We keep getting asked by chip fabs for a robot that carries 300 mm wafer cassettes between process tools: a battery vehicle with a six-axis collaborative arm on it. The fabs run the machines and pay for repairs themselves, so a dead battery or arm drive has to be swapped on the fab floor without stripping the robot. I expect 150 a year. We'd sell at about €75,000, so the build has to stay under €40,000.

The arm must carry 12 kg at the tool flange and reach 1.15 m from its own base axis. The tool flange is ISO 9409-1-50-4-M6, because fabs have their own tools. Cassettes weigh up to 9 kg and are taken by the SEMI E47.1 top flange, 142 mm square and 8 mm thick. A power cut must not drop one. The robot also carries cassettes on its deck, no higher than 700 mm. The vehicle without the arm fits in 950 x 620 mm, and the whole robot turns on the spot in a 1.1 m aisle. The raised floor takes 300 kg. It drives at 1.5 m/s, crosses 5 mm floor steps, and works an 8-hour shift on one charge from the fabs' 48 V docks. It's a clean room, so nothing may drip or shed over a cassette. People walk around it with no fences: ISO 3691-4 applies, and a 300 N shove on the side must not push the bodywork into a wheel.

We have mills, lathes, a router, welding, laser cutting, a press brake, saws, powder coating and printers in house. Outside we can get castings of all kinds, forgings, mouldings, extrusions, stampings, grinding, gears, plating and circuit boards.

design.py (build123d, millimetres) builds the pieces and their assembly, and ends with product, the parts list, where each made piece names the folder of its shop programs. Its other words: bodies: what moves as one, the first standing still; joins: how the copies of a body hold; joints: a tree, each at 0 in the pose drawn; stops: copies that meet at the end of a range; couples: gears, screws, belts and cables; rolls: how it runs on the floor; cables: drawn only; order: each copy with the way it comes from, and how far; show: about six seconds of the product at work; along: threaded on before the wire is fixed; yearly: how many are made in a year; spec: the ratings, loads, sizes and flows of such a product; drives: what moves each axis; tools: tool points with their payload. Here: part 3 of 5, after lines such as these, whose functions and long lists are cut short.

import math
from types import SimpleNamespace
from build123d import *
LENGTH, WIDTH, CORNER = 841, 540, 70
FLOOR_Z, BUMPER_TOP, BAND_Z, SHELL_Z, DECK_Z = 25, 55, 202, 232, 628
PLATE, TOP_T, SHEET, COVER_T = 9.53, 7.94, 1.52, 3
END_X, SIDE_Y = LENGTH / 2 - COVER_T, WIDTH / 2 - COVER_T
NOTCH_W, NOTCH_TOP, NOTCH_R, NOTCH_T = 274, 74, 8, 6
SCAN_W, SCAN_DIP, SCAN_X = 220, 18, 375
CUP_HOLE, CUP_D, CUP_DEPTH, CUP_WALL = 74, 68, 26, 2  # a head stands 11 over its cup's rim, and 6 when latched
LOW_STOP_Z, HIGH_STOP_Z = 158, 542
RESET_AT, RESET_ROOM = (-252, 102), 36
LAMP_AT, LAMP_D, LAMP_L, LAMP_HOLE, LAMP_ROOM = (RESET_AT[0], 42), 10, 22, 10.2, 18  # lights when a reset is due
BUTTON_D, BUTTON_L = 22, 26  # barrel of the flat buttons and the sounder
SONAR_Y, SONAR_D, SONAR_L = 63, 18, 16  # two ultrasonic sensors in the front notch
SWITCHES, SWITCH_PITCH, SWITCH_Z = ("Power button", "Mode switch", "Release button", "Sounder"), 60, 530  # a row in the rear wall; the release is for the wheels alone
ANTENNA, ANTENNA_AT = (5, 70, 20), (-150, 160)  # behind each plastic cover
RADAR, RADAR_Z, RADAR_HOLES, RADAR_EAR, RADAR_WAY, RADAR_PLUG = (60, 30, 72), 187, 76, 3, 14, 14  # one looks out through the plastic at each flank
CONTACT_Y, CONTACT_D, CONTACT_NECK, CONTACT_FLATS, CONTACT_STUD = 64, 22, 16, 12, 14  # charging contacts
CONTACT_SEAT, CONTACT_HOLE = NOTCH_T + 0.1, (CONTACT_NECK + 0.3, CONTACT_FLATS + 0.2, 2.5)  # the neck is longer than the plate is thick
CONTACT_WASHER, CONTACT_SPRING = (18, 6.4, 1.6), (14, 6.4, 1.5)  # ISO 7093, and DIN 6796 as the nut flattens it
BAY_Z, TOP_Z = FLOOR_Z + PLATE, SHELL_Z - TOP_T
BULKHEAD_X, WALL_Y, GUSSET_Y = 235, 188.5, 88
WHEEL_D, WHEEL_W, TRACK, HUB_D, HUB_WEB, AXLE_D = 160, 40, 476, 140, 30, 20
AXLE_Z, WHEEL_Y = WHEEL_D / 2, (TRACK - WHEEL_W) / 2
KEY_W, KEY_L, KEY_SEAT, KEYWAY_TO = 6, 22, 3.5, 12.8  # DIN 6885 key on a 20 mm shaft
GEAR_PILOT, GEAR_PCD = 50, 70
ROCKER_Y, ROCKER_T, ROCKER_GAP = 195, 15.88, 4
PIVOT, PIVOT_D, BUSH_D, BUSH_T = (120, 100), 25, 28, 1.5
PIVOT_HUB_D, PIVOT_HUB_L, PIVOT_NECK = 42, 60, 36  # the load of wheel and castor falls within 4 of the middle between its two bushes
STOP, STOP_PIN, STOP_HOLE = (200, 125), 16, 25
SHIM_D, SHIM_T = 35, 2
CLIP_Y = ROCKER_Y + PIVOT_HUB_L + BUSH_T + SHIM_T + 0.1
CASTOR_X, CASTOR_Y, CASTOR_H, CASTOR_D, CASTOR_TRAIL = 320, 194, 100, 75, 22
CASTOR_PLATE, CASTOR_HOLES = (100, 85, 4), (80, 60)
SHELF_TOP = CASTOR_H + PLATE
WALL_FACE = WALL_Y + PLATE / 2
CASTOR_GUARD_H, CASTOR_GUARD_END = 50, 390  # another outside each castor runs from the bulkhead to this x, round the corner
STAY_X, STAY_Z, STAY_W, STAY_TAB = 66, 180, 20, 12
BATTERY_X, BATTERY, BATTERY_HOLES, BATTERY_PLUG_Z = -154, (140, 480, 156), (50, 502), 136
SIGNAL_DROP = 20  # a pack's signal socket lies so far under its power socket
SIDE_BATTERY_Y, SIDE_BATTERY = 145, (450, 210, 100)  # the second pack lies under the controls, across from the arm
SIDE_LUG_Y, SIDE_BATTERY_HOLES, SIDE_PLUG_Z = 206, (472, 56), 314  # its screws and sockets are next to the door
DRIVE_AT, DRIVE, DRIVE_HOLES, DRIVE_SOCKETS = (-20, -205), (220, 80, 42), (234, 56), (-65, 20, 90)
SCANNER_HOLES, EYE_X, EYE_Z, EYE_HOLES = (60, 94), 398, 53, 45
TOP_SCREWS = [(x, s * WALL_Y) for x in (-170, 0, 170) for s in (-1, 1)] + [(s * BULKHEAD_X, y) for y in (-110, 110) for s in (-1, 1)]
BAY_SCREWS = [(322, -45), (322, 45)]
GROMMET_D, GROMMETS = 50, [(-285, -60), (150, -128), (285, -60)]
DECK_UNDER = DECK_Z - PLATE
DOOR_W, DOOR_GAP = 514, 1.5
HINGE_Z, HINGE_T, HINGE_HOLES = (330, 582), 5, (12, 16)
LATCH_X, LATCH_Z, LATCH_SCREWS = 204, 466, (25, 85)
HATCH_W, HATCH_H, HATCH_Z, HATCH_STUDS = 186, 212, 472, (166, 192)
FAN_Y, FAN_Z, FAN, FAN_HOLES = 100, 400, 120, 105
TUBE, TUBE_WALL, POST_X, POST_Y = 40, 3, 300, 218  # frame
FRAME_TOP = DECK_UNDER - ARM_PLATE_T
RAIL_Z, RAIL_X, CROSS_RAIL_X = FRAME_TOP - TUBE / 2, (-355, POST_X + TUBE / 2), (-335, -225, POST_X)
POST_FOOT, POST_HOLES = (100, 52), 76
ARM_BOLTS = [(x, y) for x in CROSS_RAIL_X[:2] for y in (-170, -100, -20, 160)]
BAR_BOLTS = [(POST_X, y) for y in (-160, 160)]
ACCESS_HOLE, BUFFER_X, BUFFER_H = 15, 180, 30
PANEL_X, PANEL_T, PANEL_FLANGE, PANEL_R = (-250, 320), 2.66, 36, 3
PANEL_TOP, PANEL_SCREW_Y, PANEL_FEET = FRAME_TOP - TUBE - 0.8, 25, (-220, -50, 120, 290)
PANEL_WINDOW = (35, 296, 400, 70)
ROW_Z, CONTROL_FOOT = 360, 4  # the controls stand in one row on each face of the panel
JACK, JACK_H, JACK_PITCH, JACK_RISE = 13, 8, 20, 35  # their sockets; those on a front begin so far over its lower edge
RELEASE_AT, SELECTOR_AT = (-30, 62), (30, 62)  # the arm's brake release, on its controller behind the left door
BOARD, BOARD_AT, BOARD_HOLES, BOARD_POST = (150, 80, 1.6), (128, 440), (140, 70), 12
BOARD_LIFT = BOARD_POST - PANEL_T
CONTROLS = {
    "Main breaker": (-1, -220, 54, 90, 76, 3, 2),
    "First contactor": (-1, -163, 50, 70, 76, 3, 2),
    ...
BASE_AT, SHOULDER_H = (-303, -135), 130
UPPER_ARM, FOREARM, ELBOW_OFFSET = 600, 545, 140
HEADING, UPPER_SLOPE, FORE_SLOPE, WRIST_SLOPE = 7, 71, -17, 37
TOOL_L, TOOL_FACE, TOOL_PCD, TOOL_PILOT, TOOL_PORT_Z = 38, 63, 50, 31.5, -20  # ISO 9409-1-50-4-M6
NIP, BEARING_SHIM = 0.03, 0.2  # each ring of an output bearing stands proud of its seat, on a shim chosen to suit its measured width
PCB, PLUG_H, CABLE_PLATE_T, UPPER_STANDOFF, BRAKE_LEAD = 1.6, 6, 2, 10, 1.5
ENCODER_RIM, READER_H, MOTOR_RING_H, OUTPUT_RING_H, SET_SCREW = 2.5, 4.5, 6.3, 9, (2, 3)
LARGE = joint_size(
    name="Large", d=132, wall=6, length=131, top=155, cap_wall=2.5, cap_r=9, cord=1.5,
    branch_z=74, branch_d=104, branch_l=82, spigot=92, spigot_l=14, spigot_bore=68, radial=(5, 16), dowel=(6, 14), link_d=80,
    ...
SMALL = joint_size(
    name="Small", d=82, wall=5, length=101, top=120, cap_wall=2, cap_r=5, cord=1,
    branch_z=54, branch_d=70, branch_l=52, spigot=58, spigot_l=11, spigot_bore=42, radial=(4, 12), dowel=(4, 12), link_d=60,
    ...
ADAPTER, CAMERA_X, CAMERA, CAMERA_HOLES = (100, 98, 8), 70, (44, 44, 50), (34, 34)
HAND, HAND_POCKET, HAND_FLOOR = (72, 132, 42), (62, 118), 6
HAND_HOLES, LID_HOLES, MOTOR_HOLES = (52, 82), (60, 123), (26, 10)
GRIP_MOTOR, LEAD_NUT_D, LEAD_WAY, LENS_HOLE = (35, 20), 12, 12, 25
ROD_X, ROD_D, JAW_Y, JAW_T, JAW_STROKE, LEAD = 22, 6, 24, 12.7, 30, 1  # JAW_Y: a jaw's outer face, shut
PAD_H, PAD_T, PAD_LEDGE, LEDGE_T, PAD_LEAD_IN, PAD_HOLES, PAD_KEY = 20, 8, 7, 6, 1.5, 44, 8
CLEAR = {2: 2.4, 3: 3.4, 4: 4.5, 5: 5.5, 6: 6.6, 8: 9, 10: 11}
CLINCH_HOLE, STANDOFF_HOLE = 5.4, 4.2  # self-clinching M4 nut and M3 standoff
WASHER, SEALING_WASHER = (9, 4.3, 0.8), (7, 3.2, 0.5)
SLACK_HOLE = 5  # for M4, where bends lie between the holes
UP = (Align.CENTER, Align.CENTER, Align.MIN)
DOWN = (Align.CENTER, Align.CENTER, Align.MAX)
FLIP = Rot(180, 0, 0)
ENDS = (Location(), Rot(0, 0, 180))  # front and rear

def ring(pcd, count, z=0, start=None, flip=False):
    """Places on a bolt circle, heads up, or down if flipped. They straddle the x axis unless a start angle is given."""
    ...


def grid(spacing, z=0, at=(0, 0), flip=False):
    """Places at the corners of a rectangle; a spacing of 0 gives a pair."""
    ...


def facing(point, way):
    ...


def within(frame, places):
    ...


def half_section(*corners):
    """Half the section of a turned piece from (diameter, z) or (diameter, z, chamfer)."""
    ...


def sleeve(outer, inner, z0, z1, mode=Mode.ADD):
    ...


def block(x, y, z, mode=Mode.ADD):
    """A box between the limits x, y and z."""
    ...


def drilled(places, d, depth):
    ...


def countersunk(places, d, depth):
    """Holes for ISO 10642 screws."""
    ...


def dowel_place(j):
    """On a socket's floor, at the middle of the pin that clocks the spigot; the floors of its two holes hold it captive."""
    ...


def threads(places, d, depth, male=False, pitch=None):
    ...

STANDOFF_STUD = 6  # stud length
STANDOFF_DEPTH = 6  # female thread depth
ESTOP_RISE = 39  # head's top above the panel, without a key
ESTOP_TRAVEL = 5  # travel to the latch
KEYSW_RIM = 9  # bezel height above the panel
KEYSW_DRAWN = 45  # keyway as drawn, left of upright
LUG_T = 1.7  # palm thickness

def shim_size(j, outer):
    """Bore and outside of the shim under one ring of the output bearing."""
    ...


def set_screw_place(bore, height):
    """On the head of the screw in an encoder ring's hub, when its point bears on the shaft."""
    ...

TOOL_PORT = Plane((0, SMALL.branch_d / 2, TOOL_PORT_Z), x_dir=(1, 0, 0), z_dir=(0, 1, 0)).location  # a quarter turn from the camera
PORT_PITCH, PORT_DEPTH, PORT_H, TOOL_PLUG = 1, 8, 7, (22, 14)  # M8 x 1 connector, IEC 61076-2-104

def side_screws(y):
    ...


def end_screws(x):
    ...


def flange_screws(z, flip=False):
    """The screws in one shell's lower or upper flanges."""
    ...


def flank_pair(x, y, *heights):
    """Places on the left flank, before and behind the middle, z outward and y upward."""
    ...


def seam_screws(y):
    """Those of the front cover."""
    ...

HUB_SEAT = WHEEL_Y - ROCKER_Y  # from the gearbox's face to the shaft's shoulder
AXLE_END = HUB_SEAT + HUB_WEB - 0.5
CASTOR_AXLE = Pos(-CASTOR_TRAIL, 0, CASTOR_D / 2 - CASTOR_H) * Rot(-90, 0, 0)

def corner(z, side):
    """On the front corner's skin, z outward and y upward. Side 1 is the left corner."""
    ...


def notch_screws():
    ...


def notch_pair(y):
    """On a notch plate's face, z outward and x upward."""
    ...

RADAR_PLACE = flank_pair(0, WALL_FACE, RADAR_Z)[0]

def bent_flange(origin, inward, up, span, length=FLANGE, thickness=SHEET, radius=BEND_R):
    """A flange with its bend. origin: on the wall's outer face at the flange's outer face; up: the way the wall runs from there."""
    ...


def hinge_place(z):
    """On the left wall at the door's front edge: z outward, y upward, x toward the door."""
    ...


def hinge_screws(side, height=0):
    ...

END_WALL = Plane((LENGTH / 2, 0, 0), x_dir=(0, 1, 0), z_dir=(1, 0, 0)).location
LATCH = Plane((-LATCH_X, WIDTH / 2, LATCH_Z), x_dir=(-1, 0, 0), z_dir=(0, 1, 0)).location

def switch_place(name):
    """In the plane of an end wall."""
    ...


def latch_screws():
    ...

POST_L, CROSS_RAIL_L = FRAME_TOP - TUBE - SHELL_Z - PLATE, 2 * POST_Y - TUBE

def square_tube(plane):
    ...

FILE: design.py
def make_post():
    with BuildPart() as post:
        extrude(square_tube(Plane.XY), amount=POST_L)
        drilled([facing((TUBE / 2, 0, 30), (1, 0, 0))], 5.5, TUBE_WALL)  # vent
    return post.part


def make_post_foot():
    with BuildPart() as foot:
        with BuildSketch():
            RectangleRounded(*POST_FOOT, 6)
        extrude(amount=PLATE)
        drilled(grid((POST_HOLES, 0), PLATE), CLEAR[8], PLATE)
    return foot.part


def make_long_rail():
    with BuildPart() as rail:
        extrude(square_tube(Plane.YZ.offset(RAIL_X[0])), amount=RAIL_X[1] - RAIL_X[0])
        drilled([facing((-s * BUFFER_X, s * TUBE / 2, 0), (0, s, 0)) for s in (-1, 1)], 4, TUBE_WALL)  # M4: the outer one takes a door buffer
    return rail.part


def cross_rail(bolts):
    with BuildPart() as rail:
        extrude(square_tube(Plane.XZ), amount=CROSS_RAIL_L / 2, both=True)
        for y in {y for x, y in bolts}:  # the screws go in from below and clamp the upper wall alone
            drilled([Pos(0, y, TUBE / 2)], CLEAR[8], TUBE_WALL)
            drilled([Pos(0, y, -TUBE / 2) * FLIP], ACCESS_HOLE, TUBE_WALL)
        drilled([Pos(0, PANEL_SCREW_Y, -TUBE / 2) * FLIP], 4, TUBE_WALL)  # M4: electrical panel
    return rail.part


def make_arm_rail():
    return cross_rail(ARM_BOLTS)


def make_front_rail():
    return cross_rail(BAR_BOLTS)


# ================================================================ electrics
def control_place(name):
    """On the panel at the middle of the unit's lower edge: z off the panel, y upward."""
    face, x = CONTROLS[name][:2]
    return Plane((x, PANEL_T * (face > 0), ROW_Z), x_dir=(-face, 0, 0), z_dir=(0, face, 0)).location


def control_screws(name, z=0):
    width, height = CONTROLS[name][2:4]
    return grid((width - 20 if height > 150 else 0, height + 14), z, (0, height / 2))


def control_sockets(name):
    """The mouths of a unit's sockets, z outward. Over the side battery they face the door; on the other side they are underneath."""
    face, x, width, height, depth, across, rows = CONTROLS[name]
    spots = [((k - (across - 1) / 2) * width / across, JACK_PITCH * row) for row in range(rows) for k in range(across)]
    return [Pos(x, JACK_RISE + step, depth + JACK_H) if face > 0 else Pos(x, -JACK_H, depth - 16 - step) * Rot(90, 0, 0) for x, step in spots]


BOARD_PLACE = Plane((BOARD_AT[0], 0, BOARD_AT[1]), x_dir=(1, 0, 0), z_dir=(0, -1, 0)).location


def make_electrical_panel():
    with BuildPart() as panel:
        block(PANEL_X, (0, PANEL_T), (SHELL_Z, PANEL_TOP))
        for z, up in ((SHELL_Z, 1), (PANEL_TOP, -1)):
            bent_flange((sum(PANEL_X) / 2, 0, z), (0, 1, 0), (0, 0, up), PANEL_X[1] - PANEL_X[0], PANEL_FLANGE, PANEL_T, PANEL_R)
        with BuildSketch(Plane.XZ):
            with Locations(PANEL_WINDOW[:2]):
                RectangleRounded(*PANEL_WINDOW[2:], 10)
        extrude(amount=-PANEL_T, mode=Mode.SUBTRACT)
        drilled(panel_screws(), SLACK_HOLE, PANEL_T)
        drilled([control_place(name) * hole for name in CONTROLS for hole in control_screws(name)], 4, PANEL_T)
        drilled(within(BOARD_PLACE, board_holes()), STANDOFF_HOLE, PANEL_T)
    return panel.part


def panel_screws():
    return [Pos(x, PANEL_SCREW_Y, SHELL_Z + PANEL_T) for x in PANEL_FEET] + [Pos(x, PANEL_SCREW_Y, PANEL_TOP - PANEL_T) * FLIP for x in CROSS_RAIL_X[1:]]


def board_holes(z=0):
    return grid(BOARD_HOLES, z) + grid((0, BOARD_HOLES[1]), z)


def make_distribution_board():
    with BuildPart() as board:
        Box(*BOARD, align=UP)
        drilled(board_holes(BOARD[2]), 3.2, BOARD[2])
    return board.part


def make_control(name):
    """A cased unit on a mounting plate with feet, and its keyed sockets; the large ones have cooling ribs."""
    width, height, depth = CONTROLS[name][2:5]
    with BuildPart() as unit:
        block((-width / 2, width / 2), (0, height), (CONTROL_FOOT, depth))
        chamfer(unit.edges().group_by(Axis.Z)[-1], 2)
        block((-width / 2, width / 2), (-13, height + 13), (2, CONTROL_FOOT))
        with Locations(*control_screws(name), *grid((width - 20 if width > 60 else 0, height + 14), 0, (0, height / 2))):
            Cylinder(5, CONTROL_FOOT, align=UP)
        drilled(control_screws(name, CONTROL_FOOT), CLEAR[4], CONTROL_FOOT)
        with Locations(*control_sockets(name)):
            Box(JACK, JACK, JACK_H, align=DOWN)
        with Locations((0, height / 2, depth)):
            if height > 120:
                with GridLocations(10, 0, int(width / 10) - 1, 1):
                    Box(5, height, 12, align=(Align.CENTER, Align.MIN, Align.CENTER), mode=Mode.SUBTRACT)
            else:
                Box(width - 16, 24, 12)
        if name == "Arm controller":
            with Locations((*RELEASE_AT, depth)):  # the button lies 8 deep in its shroud
                Cylinder(15, 14, align=UP)
                Cylinder(12, 14, align=UP, mode=Mode.SUBTRACT)
                Cylinder(11, 6, align=UP)
            with Locations((*SELECTOR_AT, depth)):  # off, and one place for each axis
                Cylinder(14, 5, align=UP)
                Box(6, 26, 16, align=UP)
    return unit.part


def make_battery():
    with BuildPart() as battery:
        Box(*BATTERY, align=UP)
        fillet(battery.edges().filter_by(Axis.Z), 6)
        Box(BATTERY_HOLES[0] + 40, BATTERY_HOLES[1] + 20, 3, align=UP)
        drilled(grid(BATTERY_HOLES, 3), CLEAR[6], 3)
        with Locations((20 - BATTERY[0] / 2, -BATTERY_HOLES[1] / 2, BATTERY_PLUG_Z - BAY_Z)):
            Box(24, BATTERY_HOLES[1] - BATTERY[1], 26)  # keyed sockets, for power and for signals
            with Locations((0, 0, -SIGNAL_DROP)):
                Box(24, BATTERY_HOLES[1] - BATTERY[1], JACK)
        with Locations((10, -BATTERY[1] / 2, BATTERY[2] - 30)):
            Box(90, 30, 28, mode=Mode.SUBTRACT)  # grip
    return battery.part


def make_side_battery():
    (length, width, height), lugs = SIDE_BATTERY, SIDE_LUG_Y - SIDE_BATTERY_Y
    with BuildPart() as battery:
        Box(*SIDE_BATTERY, align=UP)
        fillet(battery.edges().filter_by(Axis.Z), 6)
        with Locations((0, lugs)):
            Box(SIDE_BATTERY_HOLES[0] + 20, SIDE_BATTERY_HOLES[1] + 18, 3, align=UP)
        drilled(grid(SIDE_BATTERY_HOLES, 3, (0, lugs)), CLEAR[6], 3)
        with Locations((-length / 2, lugs, SIDE_PLUG_Z - SHELL_Z)):
            Box(20, 22, 26)  # keyed sockets, for power and for signals
            with Locations((0, 0, -SIGNAL_DROP)):
                Box(20, 22, JACK)
        with Locations(*grid((length - 150, 0), height / 2, (0, width / 2))):  # grips, with room for the fingers behind a lip
            Box(100, 32, 30, align=(Align.CENTER, Align.MAX, Align.MAX), mode=Mode.SUBTRACT)
            with Locations((0, -8)):
                Box(100, 24, 25, align=(Align.CENTER, Align.MAX, Align.MIN), mode=Mode.SUBTRACT)
    return battery.part


def make_wheel_drive():
    with BuildPart() as drive:
        Box(*DRIVE, align=UP)
        Box(DRIVE_HOLES[0] + 14, DRIVE[1], 3, align=UP)
        drilled(grid(DRIVE_HOLES, 3), CLEAR[4], 3)
        with Locations(*[(x, 0, DRIVE[2]) for x in DRIVE_SOCKETS]):  # supply, signals, motors
            Box(18, 44, 8, align=UP)
    return drive.part


def make_scanner():
    with BuildPart() as scanner:
        with BuildSketch():
            RectangleRounded(78, 78, 12)
        extrude(amount=68)
        Box(78, SCANNER_HOLES[1] + 14, 5, align=UP)
        revolve(half_section((0, 68), (64, 68), (64, 78), (50, 80), (62, 104), (64, 104), (64, 110, 2), (0, 110)), Axis.Z)
        drilled(grid(SCANNER_HOLES, 5), CLEAR[5], 5)
    return scanner.part


def make_depth_camera():
    with BuildPart() as camera:
        Box(25, 90, 32, align=UP)
        fillet(camera.edges().filter_by(Axis.X), 6)
        drilled([facing((12.5, y, EYE_Z - BAY_Z), (1, 0, 0)) for y in (-28, 0, 28)], 10, 1)
        drilled(grid((0, EYE_HOLES), flip=True), 4, 8)
    return camera.part


def make_flat_button():
    with BuildPart() as button:
        revolve(half_section((0, -BUTTON_L), (BUTTON_D, -BUTTON_L), (BUTTON_D, 0), (36, 0), (36, 2.5, 1), (25, 2.5), (25, 1.5), (24, 1.5), (24, 3, 0.4), (0, 3)), Axis.Z)
    return button.part


def make_sounder():
    with BuildPart() as sounder:
        revolve(half_section((0, -BUTTON_L), (BUTTON_D, -BUTTON_L), (BUTTON_D, 0), (30, 0), (30, 7, 1.5), (0, 7)), Axis.Z)
        drilled(ring(14, 6, 7) + [Pos(0, 0, 7)], 3, 4)
    return sounder.part


def make_reset_lamp():
    with BuildPart() as lamp:
        revolve(half_section((0, -LAMP_L), (LAMP_D, -LAMP_L, 0.4), (LAMP_D, 0), (12, 0), (12, 1.8, 0.6), (6.5, 1.8), (6.5, 3, 0.8), (0, 3)), Axis.Z)
    return lamp.part


def make_fan():
    with BuildPart() as fan:
        with BuildSketch():
            RectangleRounded(FAN, FAN, 6)
            Circle(FAN / 2 - 3, mode=Mode.SUBTRACT)
            Circle(21)
        extrude(amount=-30)
        sleeve(FAN - 4, 0, -4, 0)  # filter mat
        with Locations(*[blade * Rot(35, 0, 0) for blade in ring(73, 7, -18)]):
            Box(37, 26, 1.5)
        with Locations((0, 0, -30)), GridLocations(8, 0, 14, 1):
            Box(1.5, FAN - 4, 2, align=UP)  # finger guard
        drilled(grid((FAN_HOLES, FAN_HOLES)), 4, 10)
    return fan.part


def make_edge_trim():
    width, height = PANEL_WINDOW[2:]
    with BuildPart() as trim:
        for lip, z, thick in ((5, -1.2, 1.2), (0, 0, PANEL_T), (5, PANEL_T, 1.2)):
            with BuildSketch(Plane.XY.offset(z)):
                RectangleRounded(width + 2 * lip, height + 2 * lip, 10 + lip)
                RectangleRounded(width - 3, height - 3, 8.5, mode=Mode.SUBTRACT)
            extrude(amount=thick)
    return trim.part


def make_grommet():
    with BuildPart() as grommet:
        revolve(half_section((GROMMET_D - 5, -TOP_T - 2, 1), (GROMMET_D + 3, -TOP_T - 2, 1), (GROMMET_D + 3, -TOP_T), (GROMMET_D, -TOP_T), (GROMMET_D, 0),
                             (GROMMET_D + 8, 0), (GROMMET_D + 8, 2.5, 1), (GROMMET_D - 5, 2.5, 1)), Axis.Z)
    return grommet.part


# ================================================================ door fittings
def hinge_leaf(side):
    """One leaf of a surface hinge. The leaves meet when it is opened flat."""
    with BuildPart() as leaf:
        block((side * 1, side * 18), (-14, 14), (0, HINGE_T))
        with Locations(Pos(0, 0, HINGE_T) * Rot(90, 0, 0)):
            if side < 0:
                Cylinder(4, 28)
                Cylinder(4.2, 12.2, mode=Mode.SUBTRACT)
                Cylinder(2, 28)
            else:
                with Locations((0, 0, -10), (0, 0, 10)):
                    Cylinder(4.2, 8, mode=Mode.SUBTRACT)
                Cylinder(4, 12)
                Cylinder(2.04, 28, mode=Mode.SUBTRACT)
        countersunk(grid((0, HINGE_HOLES[1]), HINGE_T, (side * HINGE_HOLES[0], 0)), 4, HINGE_T)
    return leaf.part


def make_latch_plate():
    with BuildPart() as plate:
        with BuildSketch():
            with Locations((0, -41)):
                RectangleRounded(30, 116, 9)
        extrude(amount=6)
        chamfer(plate.edges().group_by(Axis.Z)[-1], 1.5)
        sleeve(22, 0, -5, 0)
        drilled([Pos(0, 0, 6)], 10.1, 11)
        drilled([Pos(0, -drop, 0) * FLIP for drop in LATCH_SCREWS], 4, 5.2)
    return plate.part

def make_latch_handle():
    with BuildPart() as handle:
        with BuildSketch(Plane.XY.offset(6.1)):
            with Locations((0, -40)):
                SlotOverall(100, 20, rotation=90)
        extrude(amount=5)
        chamfer(handle.edges().group_by(Axis.Z)[-1], 1.5)
        sleeve(10, 0, -5.1, 7)
        block((-3.5, 3.5), (-3.5, 3.5), (-7.8, -5.1))
        drilled([Pos(0, 0, -7.8) * FLIP], 5, 10)
    return handle.part


def make_latch_tongue():
    """Sits on the handle's square and reaches behind the shell."""
    reach = DOOR_W / 2 - LATCH_X
    with BuildPart() as tongue:
        block((-9, reach + 12), (-9, 9), (-8, -5.1))
        block((reach + 3, reach + 12), (-9, 9), (-8, -SHEET - 0.1))
        chamfer(tongue.edges().group_by(Axis.Z)[-1].filter_by(Axis.X), 2.5)
        block((-3.55, 3.55), (-3.55, 3.55), (-8, -5.1), Mode.SUBTRACT)
    return tongue.part


def make_door_buffer():
    with BuildPart() as buffer:
        revolve(half_section((0, -8), (4, -8), (4, 0), (20, 0), (16, BUFFER_H, 1), (0, BUFFER_H)), Axis.Z)
    return buffer.part


# ================================================================ where everything sits
PIECES, PLACES, BODIES = {}, {}, {"chassis": []}
JOINS, JOINTS, COUPLES, DRIVES, STOPS, CABLES, ORDER = [], [], [], [], [], [], []
WHITE, ORANGE, BLACK, GREY = "#ececec paint", "#d2621c plastic", "black plastic", "#3a3d40 paint"
STANDARD = {"Cap": "ISO4762", "Button": "ISO7380", "Countersunk": "ISO10642"}
X, Y, Z = Vector(1, 0, 0), Vector(0, 1, 0), Vector(0, 0, 1)


def made(material, finish, *names):
    for name in names:
        PIECES[name] = {"folder": name.lower().replace(" ", "_"), "material": material, "finish": finish}


def bought(name, sold_as, material, finish, grams, **more):
    PIECES[name] = {"bought": sold_as, "material": material, "finish": finish, "grams": grams, **more}


def spot(frame, x=0, y=0, z=0):
    return (frame * Pos(x, y, z)).position


def way(frame, x=0, y=0, z=0):
    return spot(frame, x, y, z) - frame.position


def place(piece, where=Location(), body="chassis"):
    """Sets one more copy of a piece, and gives its name."""
    PLACES.setdefault(piece, []).append(where)
    name = f"{piece}-{len(PLACES[piece])}"
    BODIES.setdefault(body, []).append(name)
    return name


def put(steps, names, side=None, travel=0):
    steps.append({"put": [names] if isinstance(names, str) else list(names), **({"from": list(side), "travel": travel} if travel else {})})
    return names


def put_group(steps, name, group, side, travel):
    steps.append({"group": name, "steps": group})
    put(steps, "@" + name, side, travel)


def join(how, first, *others):
    JOINS.extend([first, other, how] for other in others)


def fasten(steps, kind, size, places, body="chassis", via=(), well=0, off=150):
    """Screws of one size, locked with compound, or next to plastics with a nylon patch; those that point the same way go in in one step.
    via: the moves that lead out from so far off, as a rule the driver's length. well: how deep the heads lie."""
    d, length = size
    piece, sides = f"{kind} screw M{d}x{length}", {}
    PIECES[piece] = {"bought": f"{STANDARD[kind]} M{d}x{length}"}
    for where in places:
        sides.setdefault(tuple(round(v, 6) + 0 for v in way(where, z=1)), []).append(place(piece, where, body))
    for side, names in sides.items():
        if via:
            steps.append({"put": names, "path": [list(move) for move in (Vector(side) * off, *via)]})
        else:
            put(steps, names, side, length + well + 2)


def nuts(steps, d, places):
    PIECES[f"Nut M{d}"] = {"bought": f"ISO4032 M{d}"}
    return put(steps, [place(f"Nut M{d}", where) for where in places], way(places[0], z=1), 15)


def hinge(name, on, moves, at, axis, **more):
    JOINTS.append({"name": name, "type": "hinge", "on": on, "moves": moves, "at": list(at), "axis": list(axis), **more})


# ---------------------------------------------------------------- parts list
made("mild steel S235", "#1c1d1f paint", "Floor plate", "Side wall", "Bulkhead", "Gusset", "Front shelf", "Rear shelf", "Rocker", "Rocker hub", "Castor pad", "Guard stay", "Wheel guard", "Castor guard")
made("mild steel S235", "light grey paint", "Top plate", "Post", "Post foot", "Long rail", "Arm rail", "Front rail")
made("steel C45", "blackened steel", "Cross shaft")
made("steel DC01", WHITE, "Front shell", "Rear shell", "Door", "Hatch")
made("galvanised steel DX51D", "zinc steel", "Electrical panel")
made("aluminium 6061-T6", "aluminium", "Wheel hub", "Arm plate", "Deck bar", "Tool flange", "Jaw", "Gripper tray")
made("aluminium 7075-T6", "aluminium", "Base output flange")
made("aluminium 5052-H32", "aluminium", "Finger")
made("aluminium 6061-T6", WHITE, "Deck", "Foot", "Upper arm tube", "Forearm tube", "Root tube socket", "Gripper body")
made("aluminium 5052-H32", WHITE, "Gripper lid")
made("aluminium 6061-T6", "#141414 paint", "Adapter plate")
made("aluminium A356", WHITE, "Elbow")
made("TPU", "#303030 plastic", "Tread")
made("ABS", "#ececec plastic", "Lower cover")
made("acrylic", "#aeeeff plastic", "Light band")
made("PA12", "#2f8fb8 plastic", "Scanner bay")
made("ABS", "#f2f2f2 plastic", "Button cup")
made("acetal (POM)", BLACK, "Front notch plate")
made("phenolic laminate", BLACK, "Rear notch plate")
made("acetal (POM)", "#9a9a9a plastic", "Finger pad")
made("brass C360", "nickel", "Charging contact")
made("FR4", "green", "Distribution board")

GEARMOTOR = "servo gearmotor 48 V 400 W 3000 rpm, planetary gearbox 15 to 1, encoder, spring brake"
CASTOR = f"heavy swivel castor, plate 100 x 85, offset {CASTOR_TRAIL}, 75 x 32 conductive polyurethane on aluminium, 180 kg"
STOP_BUTTON = "emergency stop button 22 mm, 40 mm head, twist release, 2 NC"
MODE_SWITCH = "key selector 22 mm, two positions with detent, key removable in both, 1 NO + 1 NC"
PACK = "lithium iron phosphate battery 48 V 40 Ah, 80 A, with protection circuit, fuse, thermistor, shunt and charge gauge, CAN port, input for an on/off button"
bought("Gearmotor", GEARMOTOR, "steel", GREY, 3600, threads=threads(ring(GEAR_PCD, 4), 5, 12))
bought("Gearmotor shaft", GEARMOTOR, "alloy steel", "bright steel", 280, threads=threads([Pos(0, 0, AXLE_END)], 8, 19))
bought("Key", f"parallel key DIN 6885 A {KEY_W} x {KEY_W} x {KEY_L}", "steel C45", "bright steel", 6)
bought("Wheel washer", "mudguard washer 8.4 x 30 x 3", "steel", "zinc steel", 15)
bought("Rocker bush", "flanged composite bush 25 x 28 x 21.5, flange 35", "mild steel strip with sintered bronze and PTFE lining", "tin-plated steel", 24)
bought("Shim ring", f"shim ring {PIVOT_D} x {SHIM_D} x {SHIM_T}, steel, DIN 988", "steel strip, cold rolled", "steel", 7.4)
bought("Circlip", "shaft circlip DIN 471 25 x 1.2, groove 23.9 x 1.3", "spring steel", "blackened steel", 1.9)
bought("Castor plate", CASTOR, "steel", "zinc steel", 420)
bought("Castor fork", CASTOR, "steel", "zinc steel", 350)
bought("Castor wheel", CASTOR, "polyurethane on aluminium", "#303030 plastic", 220)
bought("Battery", f"{PACK} and switched charge port", "cells in a steel case", "#27496d paint", 20000)
bought("Side battery", f"flat {PACK}, for use in parallel", "cells in a steel case", "#27496d paint", 20000)
bought("Contact washer", "large washer 6.4 x 18 x 1.6, brass, tinned", "brass", "tin", 3)
bought("Cable lug", "tubular cable lug 6 mm2, M6, 46 A", "copper, tinned", "tin", 2.8)
bought("Spring washer", "conical spring washer DIN 6796 6.4 x 14 x 1.5, 2 high when free", "spring steel", "zinc steel", 1.4)
bought("Wheel drive", "two-axis servo drive 48 V, 2 x 30 A peak, 24 V inlet for logic and brakes, brake release input, safe torque off", "aluminium", GREY, 1100)
bought("Scanner", "safety laser scanner 24 V 6 W, 270 degrees, 30 m", "aluminium and PC", BLACK, 800)
bought("Radar", "safety radar sensor 60 GHz, 24 V 2 W, 140 degrees, 4 m, two safe outputs", "PBT", BLACK, 150)
bought("Depth camera", "stereo depth camera 5 V 2 W, USB 3", "aluminium", "#141414 paint", 100, threads=threads(grid((0, EYE_HOLES), flip=True), 4, 8))
bought("Sonar", "flush ultrasonic sensor M18 x 1, 24 V 0.5 W", "stainless steel", "bright steel", 14, threads=threads([Location()], SONAR_D, SONAR_L, True, 1))
bought("Sonar nut", "ring nut M18 x 1", "brass", "nickel", 5, threads=threads([FLIP], SONAR_D, 3, pitch=1))
bought("Antenna", "self-adhesive antenna 2.4 and 5 GHz, with coaxial lead", "ABS", BLACK, 12)
bought("Bumper", "pressure-sensitive safety edge 30 x 8, self-adhesive, 24 V", "rubber EPDM", "black rubber", 130)
bought("Light strip", "side-emitting LED strip 24 V 5 W, RGB, 8 x 12, self-adhesive", "silicone", "#55c8ff plastic", 55)
bought("Stop button body", STOP_BUTTON, "pa6", BLACK, 14, threads=[{"male": True, "d": 22, "pitch": 1.5, "from": [0, 0, -13], "to": [0, 0, -0.5]}])
bought("Stop button head", STOP_BUTTON, "pa6", "#c0281e plastic", 14)
bought("Stop button nut", STOP_BUTTON, "pa6", "grey plastic", 4, threads=[{"male": False, "d": 22, "pitch": 1.5, "from": [0, 0, -8], "to": [0, 0, -2]}])
bought("Stop button contacts", STOP_BUTTON, "pa6", "grey plastic", 28)
bought("Reset button", "flat stainless push button 22 mm, 36 mm bezel, 1 NO, 24 V", "stainless steel", "#55585c paint", 45, threads=threads([Location()], BUTTON_D, BUTTON_L, True, 1))
bought("Reset button nut", "ring nut M22 x 1", "brass", "nickel", 7, threads=[{"male": False, "d": 22, "pitch": 1, "from": [0, 0, 0], "to": [0, 0, 3]}])
PIECES.update({name: PIECES["Reset button"] for name in ("Power button", "Release button")})
PIECES.update({f"{name} nut": PIECES["Reset button nut"] for name in ("Power button", "Release button", "Sounder")})
bought("Sounder", "panel buzzer 22 mm, 24 V 0.5 W, 85 dB at 1 m", "pa6", BLACK, 20, threads=threads([Location()], BUTTON_D, BUTTON_L, True, 1))
bought("Mode switch", MODE_SWITCH, "pa6", BLACK, 12, threads=threads([Location()], BUTTON_D, 16, True, 1.5))
bought("Mode switch nut", MODE_SWITCH, "pa6", BLACK, 2.5, threads=threads([Pos(0, 0, -SHEET)], BUTTON_D, 5, pitch=1.5))
bought("Mode switch lock", MODE_SWITCH, "zinc alloy", "chrome", 17)
bought("Mode switch contacts", MODE_SWITCH, "pa6", "grey plastic", 31)
bought("Reset lamp", "panel indicator lamp 10 mm, LED, 24 V DC, blue", "brass", "#55585c paint", 9, threads=threads([Location()], LAMP_D, LAMP_L, True, 1))
bought("Reset lamp nut", "ring nut M10 x 1", "brass", "nickel", 1.6, threads=threads([FLIP], LAMP_D, 3, pitch=1))
bought("Fan", "filter fan 120 x 120 x 30, 24 V 4 W, with finger guard and M4 inserts", "PBT", BLACK, 190, threads=threads(grid((FAN_HOLES, FAN_HOLES)), 4, 10))
bought("Grommet", "open grommet for a 50 mm hole in 8 mm plate", "rubber EPDM", "black rubber", 9)
bought("Edge trim", "grommet strip, U section 5 x 6.5, cut to length", "rubber EPDM", "black rubber", 22)
bought("Door buffer", "conical rubber buffer 20 x 30, stud M4", "rubber NR", "black rubber", 14, threads=threads([Location()], 4, 8, True))
for leaf in ("Hinge leaf", "Hinge flap"):
    bought(leaf, "surface hinge 36 x 28, 180 degrees, countersunk for M4", "zinc", "#8c8f92 paint", 16)
bought("Latch plate", "lever latch 116 x 30 with detent", "zinc", "#1a1a1a paint", 110, threads=threads([Pos(0, -drop, 0) * FLIP for drop in LATCH_SCREWS], 4, 5.2))
bought("Latch handle", "lever latch 116 x 30 with detent", "zinc", "#1a1a1a paint", 65, threads=threads([Pos(0, 0, -7.8) * FLIP], 5, 10))
bought("Latch tongue", "lever latch 116 x 30 with detent", "steel", "zinc steel", 32)
bought("Main breaker", "DC circuit breaker and isolator 48 V 63 A, two poles", "PA6", "light grey plastic", 380)
bought("Branch breaker", "DC circuit breaker 48 V 10 A, with terminals for 10 mm2", "PA6", "light grey plastic", 150)
bought("Contactor", "DC contactor 48 V 100 A, coil 24 V, with precharge resistor and mirror contact", "PA6", BLACK, 450)
bought("Converter", "DC converter 48 V to 24 V 300 W, fused", "aluminium", "aluminium", 900)
bought("Safety controller", "two-channel safety controller 24 V 8 W", "PC", "#e8c51c plastic", 700)
bought("Signal controller", "CAN output module 24 V 0.5 W, for two RGB light strips and a buzzer", "PC", "light grey plastic", 140)
bought("Arm controller", "arm controller 48 V, output fused 40 A, 60 A peak, 24 V inlet for logic and brakes, brake chopper, two-channel safe stop with safe torque off outputs "
       "and standstill monitor, force, speed and reach limits, safe signal for the folded arm, axis selector and shrouded two-channel hold-to-run brake release", "steel", GREY, 8500)
bought("Computer", "fanless industrial computer 24 V 45 W", "aluminium", "#2a2c2e paint", 2400)
bought("Network switch", "Ethernet switch with 2.4 and 5 GHz radio, 24 V 10 W", "aluminium", "#2f6b5a paint", 850)
for tall in (UPPER_STANDOFF, SMALL.standoff, LARGE.standoff):
    bought(f"Standoff {tall}", f"male-female hexagon standoff M3 x {tall} + 6, 5.5 across flats, brass", "brass", "brass", round(0.22 * tall, 1),
           threads=threads([Pos(0, 0, -0.75)], 3, STANDOFF_STUD - 0.75, True) + threads([Pos(0, 0, tall)], 3, STANDOFF_DEPTH))
for across, overall in (LARGE.dowel, SMALL.dowel):
    bought(f"Diamond pin {across}x{overall}", f"diamond locating pin {across} x {overall}, shank m6, head f7, hardened and ground", "tool steel", "ground steel", round(across ** 2 * overall / 195, 1))
PIECES.update({"Stop pin": {"bought": f"ISO2338 {STOP_PIN}x26"}, "Foot dowel": {"bought": "ISO2338 8x40"}, "Dowel 6x12": {"bought": "ISO2338 6x12"}, "Hatch stud": {"bought": "STUD M4x10"},
               "Pad key": {"bought": f"ISO2338 {PAD_KEY}x{PAD_H}"}, "Set screw": {"bought": "ISO4026 M{}x{}".format(*SET_SCREW)}, "Seam screw": {"bought": "ISO7380 M4x8", "finish": WHITE},
               "Clinch nut": {"bought": "CLINCH M4"}, "Board standoff": {"bought": f"STANDOFF M3x{BOARD_POST}"}, "Washer": {"bought": "ISO7089 M4"}, "Sealing washer": {"bought": "NYLON M3"}})

for size, motor, brake, drive, grams in (
        (LARGE, "85 x 26, parallel winding 48 V 31 A, 2.7 N m at 4000 rpm", 2.4, "60 A peak, 15 A fused outlet", (445, 178, 267, 510, 212, 200, 150, 300, 40, 110)),
        (SMALL, "50 x 14, 48 V 5.6 A, 0.42 N m at 4800 rpm", 0.4, "16 A peak, 24 V 2 A tool output", (130, 56, 84, 112, 49, 90, 68, 44, 12, 35))):
    n = size.name
    made("aluminium A356", WHITE, f"{n} housing")
    made("aluminium 6061-T6", WHITE, f"{n} tube socket")
    made("aluminium 6061-T6", "aluminium", f"{n} motor case", f"{n} rear flange")
    made("aluminium 6061-T6", "black anodised aluminium" if size is LARGE else "aluminium", f"{n} bearing ring")
    made("aluminium 7075-T6", "aluminium", f"{n} output flange", f"{n} cable tube")
    made("alloy steel 42CrMo4", "blackened steel", f"{n} clamp disc", f"{n} rotor shaft")
    made("acetal (POM)", BLACK, f"{n} cable plate")
    made("ABS", ORANGE, f"{n} cap")
    reducer = f"strain wave reducer, high-torque cup set {size.size} with hollow wave generator, {size.ratio} to 1, {size.gear_torque[0]} N m average, {size.gear_torque[1]} peak"
    roller = "crossed roller bearing {} x {} x {}".format(*size.roller)
    brake = f"slim spring-applied brake {brake} N m, 24 V, hollow"
    drive = (f"round servo drive board 48 V, {drive}, two encoder inputs, two-channel safe torque off, safe 24 V brake output, torque monitor, "
             "windings shorted when unpowered, coded sockets")
    for part, sold_as, material, finish, mass in zip(
            ("circular spline", "flexspline", "wave generator", "stator", "rotor", "roller outer ring", "roller inner ring", "brake", "brake disc", "joint drive"),
            (reducer,) * 3 + (f"frameless motor {motor}",) * 2 + (roller,) * 2 + (brake,) * 2 + (drive,),
            ("cast iron", "alloy steel", "bearing steel", "silicon steel and copper", "steel with magnets", "bearing steel", "bearing steel", "steel", "steel", "FR4"),
            ("grey steel", "bright steel", "bright steel", "copper", "nickel", "ground steel", "ground steel", "blackened steel", "steel", "green"), grams):
        bought(f"{n} {part}", sold_as, material, finish, mass)
    bought(f"{n} seal", f"rotary lip seal {size.spigot} x {size.seal_d} x 3, low friction, made to size", "rubber NBR", "black rubber", 3)
    for which in ("outer", "inner"):
        bore, outside = shim_size(size, which == "outer")
        bought(f"{n} {which} shim", f"bearing shim {bore} x {outside} x {BEARING_SHIM}, chosen from a set in steps of 0.02", "steel strip, cold rolled", "steel", round(outside / 65, 1))
    bought(f"{n} cable liner", f"thin-wall nylon tube {size.tube_bore} x {size.tube_bore - 1}, cut to length", "PA12", "white plastic", 3.6 if size is LARGE else 1.5)
    bought(f"{n} lead sleeve", f"sleeve grommet {size.lead} x {size.lead_hole} x 8", "silicone rubber", "black rubber", 0.1)
    PIECES[f"{n} cap seal"] = {"bought": f"ORING {size.cord_seat}x{size.cord}"}
    for shaft, kind, bore, height in (("motor", "incremental", size.motor_ring_bore, MOTOR_RING_H), ("output", "absolute 19 bit", size.output_ring_bore, OUTPUT_RING_H)):
        encoder = f"board-mount magnetic encoder {size.encoder_d} mm with set-screw hub, {kind}, 5 V"
        bought(f"{n} {shaft} encoder ring", encoder, "steel with a magnetic rim", "blackened steel", round(size.encoder_d ** 2 * height / 480), threads=threads([set_screw_place(bore, height)], *SET_SCREW))
        bought(f"{n} {shaft} encoder reader", encoder, "FR4 with tinned pads", BLACK, 1)
BEARINGS = {LARGE.front: (6808, 21, 12), LARGE.rear: (6806, 16, 9), LARGE.steady: (6704, 4, 2), SMALL.front: (6805, 14, 8), SMALL.rear: (6804, 12, 6), SMALL.steady: (6701, 2, 1)}
for number, outer_grams, inner_grams in BEARINGS.values():
    bought(f"Bearing {number} outer ring", f"sealed ball bearing {number} 2RS", "bearing steel", "ground steel", outer_grams)
    bought(f"Bearing {number} inner ring", f"sealed ball bearing {number} 2RS", "bearing steel", "ground steel", inner_grams)
PIECES["Hand housing"] = {**PIECES["Small housing"], "finish": "#d2621c paint"}
PIECES["Hand cap"] = {**PIECES["Small cap"], "finish": "#cfcfcf plastic"}

GRIP_DRIVE = f"flat servo motor {GRIP_MOTOR[0]} mm, 24 V 15 W, with built-in CAN drive and self-locking left and right hand lead screw Tr6 x {LEAD}"
bought("Gripper motor", GRIP_DRIVE, "steel", "blackened steel", 130, threads=threads(grid(MOTOR_HOLES, -GRIP_MOTOR[0] / 2, flip=True), 3, 5))
bought("Lead screw", GRIP_DRIVE, "stainless steel", "bright steel", 24)
bought("Lead nut", GRIP_DRIVE, "bearing plastic", "dark grey plastic", 2)  # nuts and bushes run dry: no oil lies over the cassette
bought("Guide rod", f"hardened and ground shaft {ROD_D} x {HAND[1]}", "stainless steel", "ground steel", 29)
bought("Jaw bush", "dry-running plain bush 6 x 10 x 16, plastic", "bearing plastic", "dark grey plastic", 1.2)
bought("Wrist camera", "smart camera 44 x 44 x 50 with lens and ring light, 24 V 4 W", "aluminium", WHITE, 160, threads=threads(grid(CAMERA_HOLES), 3, 6))
bought("Tool connector", "panel socket M8 x 1, four pins, 24 V", "brass", "nickel", 6, threads=threads([Location()], 8, PORT_DEPTH, True, PORT_PITCH) + threads([Pos(0, 0, PORT_H)], 8, 5.5, pitch=PORT_PITCH))
bought("Tool plug", "angled plug M8 x 1, four pins, moulded on the camera's lead", "TPU and brass", BLACK, 6, threads=threads([Location()], 8, 5, True, PORT_PITCH))


# ---------------------------------------------------------------- the vehicle
def fit_castor(label, on, x, y):
    top = Pos(x, y, CASTOR_H)
    put(ORDER, [place("Castor plate", top, on), place("Castor fork", top, f"{label} fork"), place("Castor wheel", top * CASTOR_AXLE, f"{label} castor")], -Z, 110)
    fasten(ORDER, "Button", (8, 12), within(top, grid(CASTOR_HOLES, -CASTOR_PLATE[2], flip=True)), on)
    hinge(f"{label} swivel", on, f"{label} fork", top.position, Z)
    hinge(f"{label} castor", f"{label} fork", f"{label} castor", (top * CASTOR_AXLE).position, Y)


def fit_stop_button(steps, panel, where):
    out, seat = way(where, z=1), where * Pos(0, 0, -CUP_DEPTH)
    join("glue", put(steps, place("Button cup", where), out, 40), panel)
    head = f"stop button {len(PLACES['Button cup'])}"
    pair = put(steps, [place("Stop button body", seat), place("Stop button head", seat, head)], out, 60)
    put(steps, place("Stop button nut", seat), -out, 25)
    put(steps, place("Stop button contacts", seat * Rot(0, 0, 90)), -out, 25)
    JOINTS.append({"name": head, "type": "slide", "on": "chassis", "moves": head, "at": list(spot(seat, z=ESTOP_RISE)), "axis": list(-out), "range": [0, ESTOP_TRAVEL], "holds_by": pair})


def fit_switch(steps, name, where):
    out = way(where, z=1)
    if name == "Mode switch":
        pair = put(steps, [place(name, where), place(f"{name} lock", where, "mode key")], out, 30)
        put(steps, place(f"{name} nut", where), -out, 30)
        put(steps, place(f"{name} contacts", where), -out, 30)
        hinge("mode key", "chassis", "mode key", spot(where, z=KEYSW_RIM / 2), out, range=[-2 * KEYSW_DRAWN, 0], holds_by=pair)
    else:
        put(steps, place(name, where), out, 30)
        put(steps, place(f"{name} nut", where * Pos(0, 0, -SHEET) * FLIP), -out, 30)


def build_chassis():
    floor = put(ORDER, place("Floor plate"))
    walls = put(ORDER, [place("Side wall", Pos(0, s * WALL_Y, 0)) for s in (1, -1)], Z, 20)
    bulkheads = put(ORDER, [place("Bulkhead", end) for end in ENDS], Z, 210)
    join("weld", floor, *walls, *bulkheads)  # MIG fillets
    for end, bulkhead, piece in zip(ENDS, bulkheads, ("Front shelf", "Rear shelf")):
        gussets = put(ORDER, [place("Gusset", end * Pos(0, s * GUSSET_Y, 0)) for s in (1, -1)], Z, 210)
        plate = put(ORDER, place(piece, end), Z, 140)
        join("weld", bulkhead, *walls, *gussets, plate)
        guards = put(ORDER, [place("Castor guard", end * Pos(0, 0, BAY_Z + CASTOR_GUARD_H / 2) * over) for over in (Location(), FLIP)], Z, 60)
        for support in (floor, bulkhead):
            join("weld", support, *guards)
        for gusset in gussets:
            join("weld", gusset, floor, plate)
    shaft = put(ORDER, place("Cross shaft", facing((PIVOT[0], 0, PIVOT[1]), Y)), Y, 480)
    join("glue", shaft, *walls)  # retaining compound
    swing = round(math.degrees(2 * math.asin((STOP_HOLE - STOP_PIN) / 4 / math.dist(PIVOT, STOP))), 2)
    for s, label, wall in ((1, "left", walls[0]), (-1, "right", walls[1])):
        out, body, wheel, steps = Y * s, f"{label} rocker", f"{label} wheel", []
        join("weld", wall, *put(ORDER, [place("Guard stay", ENDS[s < 0] * Pos(x, WALL_FACE, STAY_Z)) for x in (-STAY_X, STAY_X)], out, 20))
        pin = put(ORDER, place("Stop pin", facing((STOP[0], s * (WALL_Y - PLATE / 2), STOP[1]), out)), out, 20)
        join("press", pin, wall)
        rocker = put(steps, place("Rocker", Pos(0, s * (ROCKER_Y + ROCKER_T / 2), 0), body))
        join("weld", put(steps, place("Castor pad", Pos(CASTOR_X, s * CASTOR_Y, CASTOR_H), body), -Z, 20), rocker)
        pivot = facing((PIVOT[0], s * ROCKER_Y, PIVOT[1]), out)
        boss = put(steps, place("Rocker hub", pivot, body), out, 20)
        join("weld", boss, rocker)
        for where in (pivot * FLIP, pivot * Pos(0, 0, PIVOT_HUB_L)):  # bushes, sleeves and seals are sold oversize and drawn as fitted
            join("press", put(steps, place("Rocker bush", where, body), way(where, z=1), 25), boss)
        axle = Plane((0, s * ROCKER_Y, AXLE_Z), x_dir=Z, z_dir=out).location
        motor = put(steps, [place("Gearmotor", axle, body), place("Gearmotor shaft", axle, wheel)], -out, 60)
        fasten(steps, "Cap", (5, 25), within(axle, ring(GEAR_PCD, 4, ROCKER_T)), body)
        put(steps, place("Key", axle * Pos(AXLE_D / 2 - KEY_SEAT, 0, HUB_SEAT + HUB_WEB / 2), wheel), Z, 10)
        hub, tread = (place(piece, axle * Pos(0, 0, HUB_SEAT), wheel) for piece in ("Wheel hub", "Tread"))
        join("overmould", tread, hub)
        put_group(steps, wheel, [{"put": [hub]}, {"put": [tread], "from": list(out), "travel": 50}], out, 40)
        put(steps, place("Wheel washer", axle * Pos(0, 0, HUB_SEAT + HUB_WEB), wheel), out, 20)
        fasten(steps, "Cap", (8, 20), [axle * Pos(0, 0, HUB_SEAT + HUB_WEB + 3)], wheel)
        put_group(ORDER, body, steps, out, 280)
        put(ORDER, place("Shim ring", facing((PIVOT[0], s * (CLIP_Y + 0.05 - SHIM_T), PIVOT[1]), out)), out, 10)
        join("snap", put(ORDER, place("Circlip", facing((PIVOT[0], s * (CLIP_Y + 0.05), PIVOT[1]), out)), out, 10), shaft)
        hinge(body, "chassis", body, spot(pivot, z=PIVOT_HUB_L / 2), Y, range=[-swing, swing], holds_by="load")  # the floor holds it
        STOPS.extend({"joint": body, "at": end, "between": [rocker, pin]} for end in (-swing, swing))
        hinge(wheel, body, wheel, axle.position, Y)
        DRIVES.append({"joint": wheel, "by": motor, "rated": 18, "peak": 54, "speed": 1200, "brake": True})
        fit_castor(f"front {label}", body, CASTOR_X, s * CASTOR_Y)
        fit_castor(f"rear {label}", "chassis", -CASTOR_X, s * CASTOR_Y)


def fill_chassis():
    for end, piece in zip(ENDS, ("Front notch plate", "Rear notch plate")):
        out, steps = way(end, x=1), []
        put(ORDER, place("Scanner", end * Pos(SCAN_X, 0, SHELF_TOP)), Z, 30)
        fasten(ORDER, "Cap", (5, 12), within(end, grid(SCANNER_HOLES, SHELF_TOP + 5, (SCAN_X, 0))))
        put(ORDER, place("Depth camera", end * Pos(EYE_X, 0, BAY_Z)), out, 40)
        fasten(ORDER, "Countersunk", (4, 16), within(end, grid((0, EYE_HOLES), FLOOR_Z, (EYE_X, 0), True)))
        put(steps, place(piece, end))
        if piece == "Rear notch plate":
            contacts = within(end, notch_pair(CONTACT_Y))
            put(steps, [place("Charging contact", where) for where in contacts], out, 20)
            seats = [where * Pos(0, 0, -CONTACT_SEAT) * FLIP for where in contacts]
            for layer, thick in (("Contact washer", CONTACT_WASHER[2]), ("Cable lug", LUG_T), ("Spring washer", CONTACT_SPRING[2])):
                put(steps, [place(layer, seat) for seat in seats], -out, 20)
                seats = [seat * Pos(0, 0, thick) for seat in seats]
            nuts(steps, 6, seats)
        else:
            put(steps, [place("Sonar", where) for where in notch_pair(SONAR_Y)], out, 20)
            put(steps, [place("Sonar nut", where * Pos(0, 0, -NOTCH_T) * FLIP) for where in notch_pair(SONAR_Y)], -out, 15)
        put_group(ORDER, piece.lower(), steps, out, 30)
        fasten(ORDER, "Countersunk", (4, 12), within(end, notch_screws()))
    for end in ENDS:  # left and right flank
        put(ORDER, place("Radar", end * RADAR_PLACE), way(end, y=1), 90)
        fasten(ORDER, "Button", (4, 10), within(end * RADAR_PLACE, grid((RADAR_HOLES, 0), RADAR_EAR)))
        put(ORDER, place("Wheel guard", end), way(end, y=1), 20)
        fasten(ORDER, "Countersunk", (4, 12), within(end, flank_pair(STAY_X, SIDE_Y, STAY_Z)))

    steps = []
    top = put(steps, place("Top plate"))
    put(steps, [place("Grommet", Pos(x, y, SHELL_Z)) for x, y in GROMMETS], Z, 15)
    put(steps, [place("Scanner bay", end) for end in ENDS], -Z, 20)
    fasten(steps, "Button", (4, 10), [end * Pos(x, y, TOP_Z - 3) * FLIP for end in ENDS for x, y in BAY_SCREWS])
    for piece, z in (("Light strip", TOP_Z - 6), ("Light band", (BAND_Z + SHELL_Z) / 2)):
        join("glue", top, *put(steps, [place(piece, end * Pos(0, 0, z) * over) for end in ENDS for over in (Location(), FLIP)], -Z, 50))
    put_group(ORDER, "top plate", steps, Z, 60)
    fasten(ORDER, "Countersunk", (5, 16), [Pos(x, y, SHELL_Z) for x, y in TOP_SCREWS])
    put(ORDER, place("Wheel drive", Pos(*DRIVE_AT, SHELL_Z)), Z, 20)
    fasten(ORDER, "Button", (4, 10), grid(DRIVE_HOLES, SHELL_Z + 3, DRIVE_AT))


def close_chassis():
    """The lower battery slides in from the right; to change it, only the rear cover comes off. The side battery slides in level through the left door."""
    put(ORDER, place("Side battery", Pos(0, SIDE_BATTERY_Y, SHELL_Z)), Y, WIDTH / 2)
    fasten(ORDER, "Cap", (6, 10), grid(SIDE_BATTERY_HOLES, SHELL_Z + 3, (0, SIDE_LUG_Y)), via=[Y * 150])
    put(ORDER, place("Battery", Pos(BATTERY_X, 0, BAY_Z)), -Y, WIDTH)
    for s in (-1, 1):
        fasten(ORDER, "Cap", (6, 12), grid((BATTERY_HOLES[0], 0), BAY_Z + 3, (BATTERY_X, s * BATTERY_HOLES[1] / 2)), via=[Y * 60 * s])
    for end, label in zip(ENDS, ("front", "rear")):
        steps = []
        cover = put(steps, place("Lower cover", end))
        fit_stop_button(steps, cover, end * corner(LOW_STOP_Z, 1))
        join("glue", put(steps, place("Antenna", end * Pos(END_X, *ANTENNA_AT)), way(end, x=-1), 15), cover)
        for s, over in ((1, Location()), (-1, FLIP)):
            join("glue", put(steps, place("Bumper", end * Pos(0, 0, (FLOOR_Z + BUMPER_TOP) / 2) * over), way(end, 1, s).normalized(), 20), cover)
        put_group(ORDER, f"{label} cover", steps, way(end, x=1), 430)
        fasten(ORDER, "Button", (4, 12), within(end, side_screws(WIDTH / 2) + end_screws(LENGTH / 2)))
        for where in within(end, seam_screws(WIDTH / 2)):
            put(ORDER, place("Seam screw", where), way(where, z=1), 10)


def clinch(steps, sheet, end, side, body="chassis"):
    """The nuts behind one row of hinge leaves."""
    join("press", sheet, *put(steps, [place("Clinch nut", end * where * FLIP, body) for where in hinge_screws(side, -SHEET)], way(end, y=-1), 10))


def build_cabinet():
    steps, corners = [], grid((2 * POST_X, 2 * POST_Y), SHELL_Z)
    right = put(steps, place("Long rail", Pos(0, -POST_Y, RAIL_Z)))
    cross = put(steps, [place(piece, Pos(x, 0, RAIL_Z)) for piece, x in zip(("Arm rail", "Arm rail", "Front rail"), CROSS_RAIL_X)], Y, 20)
    left = put(steps, place("Long rail", Pos(0, POST_Y, RAIL_Z)), Y, 20)
    posts = put(steps, [place("Post", where * Pos(0, 0, PLATE)) for where in corners], -Z, 20)
    feet = put(steps, [place("Post foot", where) for where in corners], -Z, 20)
    join("weld", right, *cross, *posts[::2])  # MIG, in a jig
    join("weld", left, *cross, *posts[1::2])
    for post, foot in zip(posts, feet):
        join("weld", post, foot)
    put(steps, [place("Arm plate"), place("Deck bar")], Z, 20)
    fasten(steps, "Cap", (8, 20), [Pos(x, y, FRAME_TOP - TUBE_WALL) * FLIP for x, y in ARM_BOLTS + BAR_BOLTS], well=TUBE)
    put_group(ORDER, "frame", steps, Z, 30)
    fasten(ORDER, "Cap", (8, 20), [where * hole for where in corners for hole in grid((POST_HOLES, 0), PLATE)])

    steps = []
    panel = put(steps, place("Electrical panel"))
    join("press", panel, *put(steps, [place("Board standoff", BOARD_PLACE * hole) for hole in board_holes(-PANEL_T)], Y, 15))
    put(steps, place("Edge trim", Pos(PANEL_WINDOW[0], 0, PANEL_WINDOW[1]) * Rot(-90, 0, 0)), -Y, 15)
    put_group(ORDER, "panel", steps, X, 700)
    put(ORDER, [place("Washer", Pos(x, PANEL_SCREW_Y, PANEL_TOP)) for x in CROSS_RAIL_X[1:]], Y, 20)  # chosen to fill the gap under the welded frame
    fasten(ORDER, "Button", (4, 10), panel_screws())
    for name in CONTROLS:
        where, piece = control_place(name), name if name in PIECES else name.split()[1].title()
        put(ORDER, place(piece, where), way(where, z=1), 40)
        fasten(ORDER, "Button", (4, 8), within(where, control_screws(name, CONTROL_FOOT)))
    put(ORDER, place("Distribution board", BOARD_PLACE * Pos(0, 0, BOARD_LIFT)), -Y, 20)
    fasten(ORDER, "Button", (3, 8), within(BOARD_PLACE, board_holes(BOARD_LIFT + BOARD[2])))

    for end, label in zip(ENDS, ("Front", "Rear")):
        for piece, lift in (("Washer", 0), ("Door buffer", WASHER[2])):  # washers set how hard the latched door squeezes its buffer
            put(ORDER, place(piece, end * facing((-BUFFER_X, POST_Y + TUBE / 2 + lift, RAIL_Z), Y)), way(end, y=1), 12)
        steps, wall = [], end * END_WALL
        panel = put(steps, place(f"{label} shell", end))
        clinch(steps, panel, end, -1)
        fit_stop_button(steps, panel, end * corner(HIGH_STOP_Z, -1))
        if label == "Front":
            group = []
            hatch = put(group, place("Hatch", wall * Pos(0, HATCH_Z, 0)))
            join("press", hatch, *put(group, [place("Hatch stud", wall * where) for where in grid(HATCH_STUDS, SHEET, (0, HATCH_Z), True)], X, 12))
            put_group(steps, "hatch", group, X, 15)
            nuts(steps, 4, within(wall, grid(HATCH_STUDS, -SHEET, (0, HATCH_Z), True)))
        else:
            put(steps, [place("Fan", wall * Pos(y, FAN_Z, -SHEET)) for y in (-FAN_Y, FAN_Y)], X, 20)  # one blows in and one out; drawn alike
            fasten(steps, "Button", (4, 10), [wall * hole for y in (-FAN_Y, FAN_Y) for hole in grid((FAN_HOLES, FAN_HOLES), 0, (y, FAN_Z))])
            for name in SWITCHES:
                fit_switch(steps, name, wall * switch_place(name))
        put_group(ORDER, f"{label.lower()} shell", steps, way(end, x=1), 430)
        fasten(ORDER, "Button", (4, 8), within(end, flange_screws(SHELL_Z + SHEET)))

    steps = []
    put(steps, place("Deck"))
    for piece, at in (("Reset button", RESET_AT), ("Reset lamp", LAMP_AT)):
        put(steps, place(piece, Pos(*at, DECK_Z)), Z, 30)
        put(steps, place(f"{piece} nut", Pos(*at, DECK_UNDER) * FLIP), -Z, 20)
    put_group(ORDER, "deck", steps, Z, 30)
    for end in ENDS:
        for s in (-1, 1):  # through the door openings
            screws = [where for where in flange_screws(DECK_UNDER - SHEET, True) if s * where.position.Y > 0]
            fasten(ORDER, "Button", (4, 6), within(end, screws), via=(way(end, x=-210), way(end, y=150 * s)))

def hang_doors():
    for k, (end, label) in enumerate(zip(ENDS, ("left", "right")), 1):
        out, door, latch, steps = way(end, y=1), f"{label} door", f"{label} latch", []
        leaf = put(steps, place("Door", end, door))
        clinch(steps, leaf, end, 1, door)
        parts = put(steps, [place("Latch plate", end * LATCH, door), place("Latch handle", end * LATCH, latch)], out, 15)
        fasten(steps, "Button", (4, 6), within(end, latch_screws()), door)
        put(steps, place("Latch tongue", end * LATCH, latch), -out, 15)
        fasten(steps, "Button", (5, 8), [end * LATCH * Pos(0, 0, -8) * FLIP], latch)
        ORDER.append({"group": door, "steps": steps})  # hooked in at the latch, then swung home
        ORDER.append({"put": ["@" + door], "turn": {"at": list(spot(end, -DOOR_W / 2, WIDTH / 2 - SHEET)), "axis": list(Z), "angle": 3}, "path": [list(way(end, 14, 0.7)), list(out * 40)]})
        for z in HINGE_Z:
            pair = put(ORDER, [place("Hinge flap", end * hinge_place(z), door), place("Hinge leaf", end * hinge_place(z))], out, 10)
        for side, body in ((1, door), (-1, "chassis")):
            fasten(ORDER, "Countersunk", (4, 10), within(end, hinge_screws(side, HINGE_T)), body)
        hinge(door, "chassis", door, spot(end * hinge_place(HINGE_Z[0]), z=HINGE_T), -Z, range=[0, 180], after={latch: 90})
        hinge(latch, door, latch, (end * LATCH).position, out, range=[0, 90], holds_by=parts)
        STOPS.extend([{"joint": door, "at": 0, "between": [leaf, f"Door buffer-{k}"]}, {"joint": door, "at": 180, "between": pair}])


# ---------------------------------------------------------------- the arm
def ahead(slope):
    """A direction in the arm's plane."""
    return way(Rot(0, 0, HEADING) * Rot(0, -slope, 0), x=1)


def joint_frame(j, centre, cap_side, branch):
    return Plane(centre - cap_side * j.branch_z, x_dir=branch, z_dir=cap_side).location


ACROSS = way(Rot(0, 0, HEADING), y=1)
WRIST_STEP = SMALL.branch_z + SMALL.face + SMALL.branch_l
SHOULDER = Vector(*BASE_AT, DECK_Z + SHOULDER_H)
UPPER_ROOT = SHOULDER + ACROSS * (LARGE.branch_l + LARGE.face + LARGE.branch_z)
UPPER_END = UPPER_ROOT + ahead(UPPER_SLOPE) * UPPER_ARM
WRIST_1 = UPPER_END - ACROSS * ELBOW_OFFSET + ahead(FORE_SLOPE) * FOREARM
WRIST_2 = WRIST_1 + ACROSS * WRIST_STEP
WRIST_3 = WRIST_2 - ahead(WRIST_SLOPE) * WRIST_STEP
FOOT = Pos(*BASE_AT, DECK_Z)
J1 = joint_frame(LARGE, SHOULDER, Z, ACROSS)
J2 = joint_frame(LARGE, UPPER_ROOT, ACROSS, ahead(UPPER_SLOPE))
J3 = joint_frame(LARGE, UPPER_END, ACROSS, -ahead(UPPER_SLOPE))
ELBOW = Plane(spot(J3, z=-LARGE.face), x_dir=ahead(FORE_SLOPE), z_dir=-ACROSS).location
J4 = joint_frame(SMALL, WRIST_1, -ACROSS, -ahead(FORE_SLOPE))
J5 = joint_frame(SMALL, WRIST_2, ahead(WRIST_SLOPE), -ACROSS)
J6 = joint_frame(SMALL, WRIST_3, ahead(WRIST_SLOPE + 90), ahead(WRIST_SLOPE))
TOOL_FLANGE = J6 * Pos(0, 0, -SMALL.face)
TOOL = TOOL_FLANGE * Pos(0, 0, -TOOL_L) * FLIP
PORT = TOOL_FLANGE * TOOL_PORT


def press_dowel(steps, kind, size, end, into, body):
    """end: on the dowel's outer end, z outward; for a diamond pin x is radial."""
    join("press", put(steps, place("{} {}x{}".format(kind, *size), end * FLIP, body), way(end, z=1), 20), into)


def fit_dowel(steps, j, spigot, mouth, body):
    press_dowel(steps, "Diamond pin", j.dowel, mouth * dowel_place(j) * Pos(0, 0, -j.dowel[1] / 2) * FLIP, spigot, body)
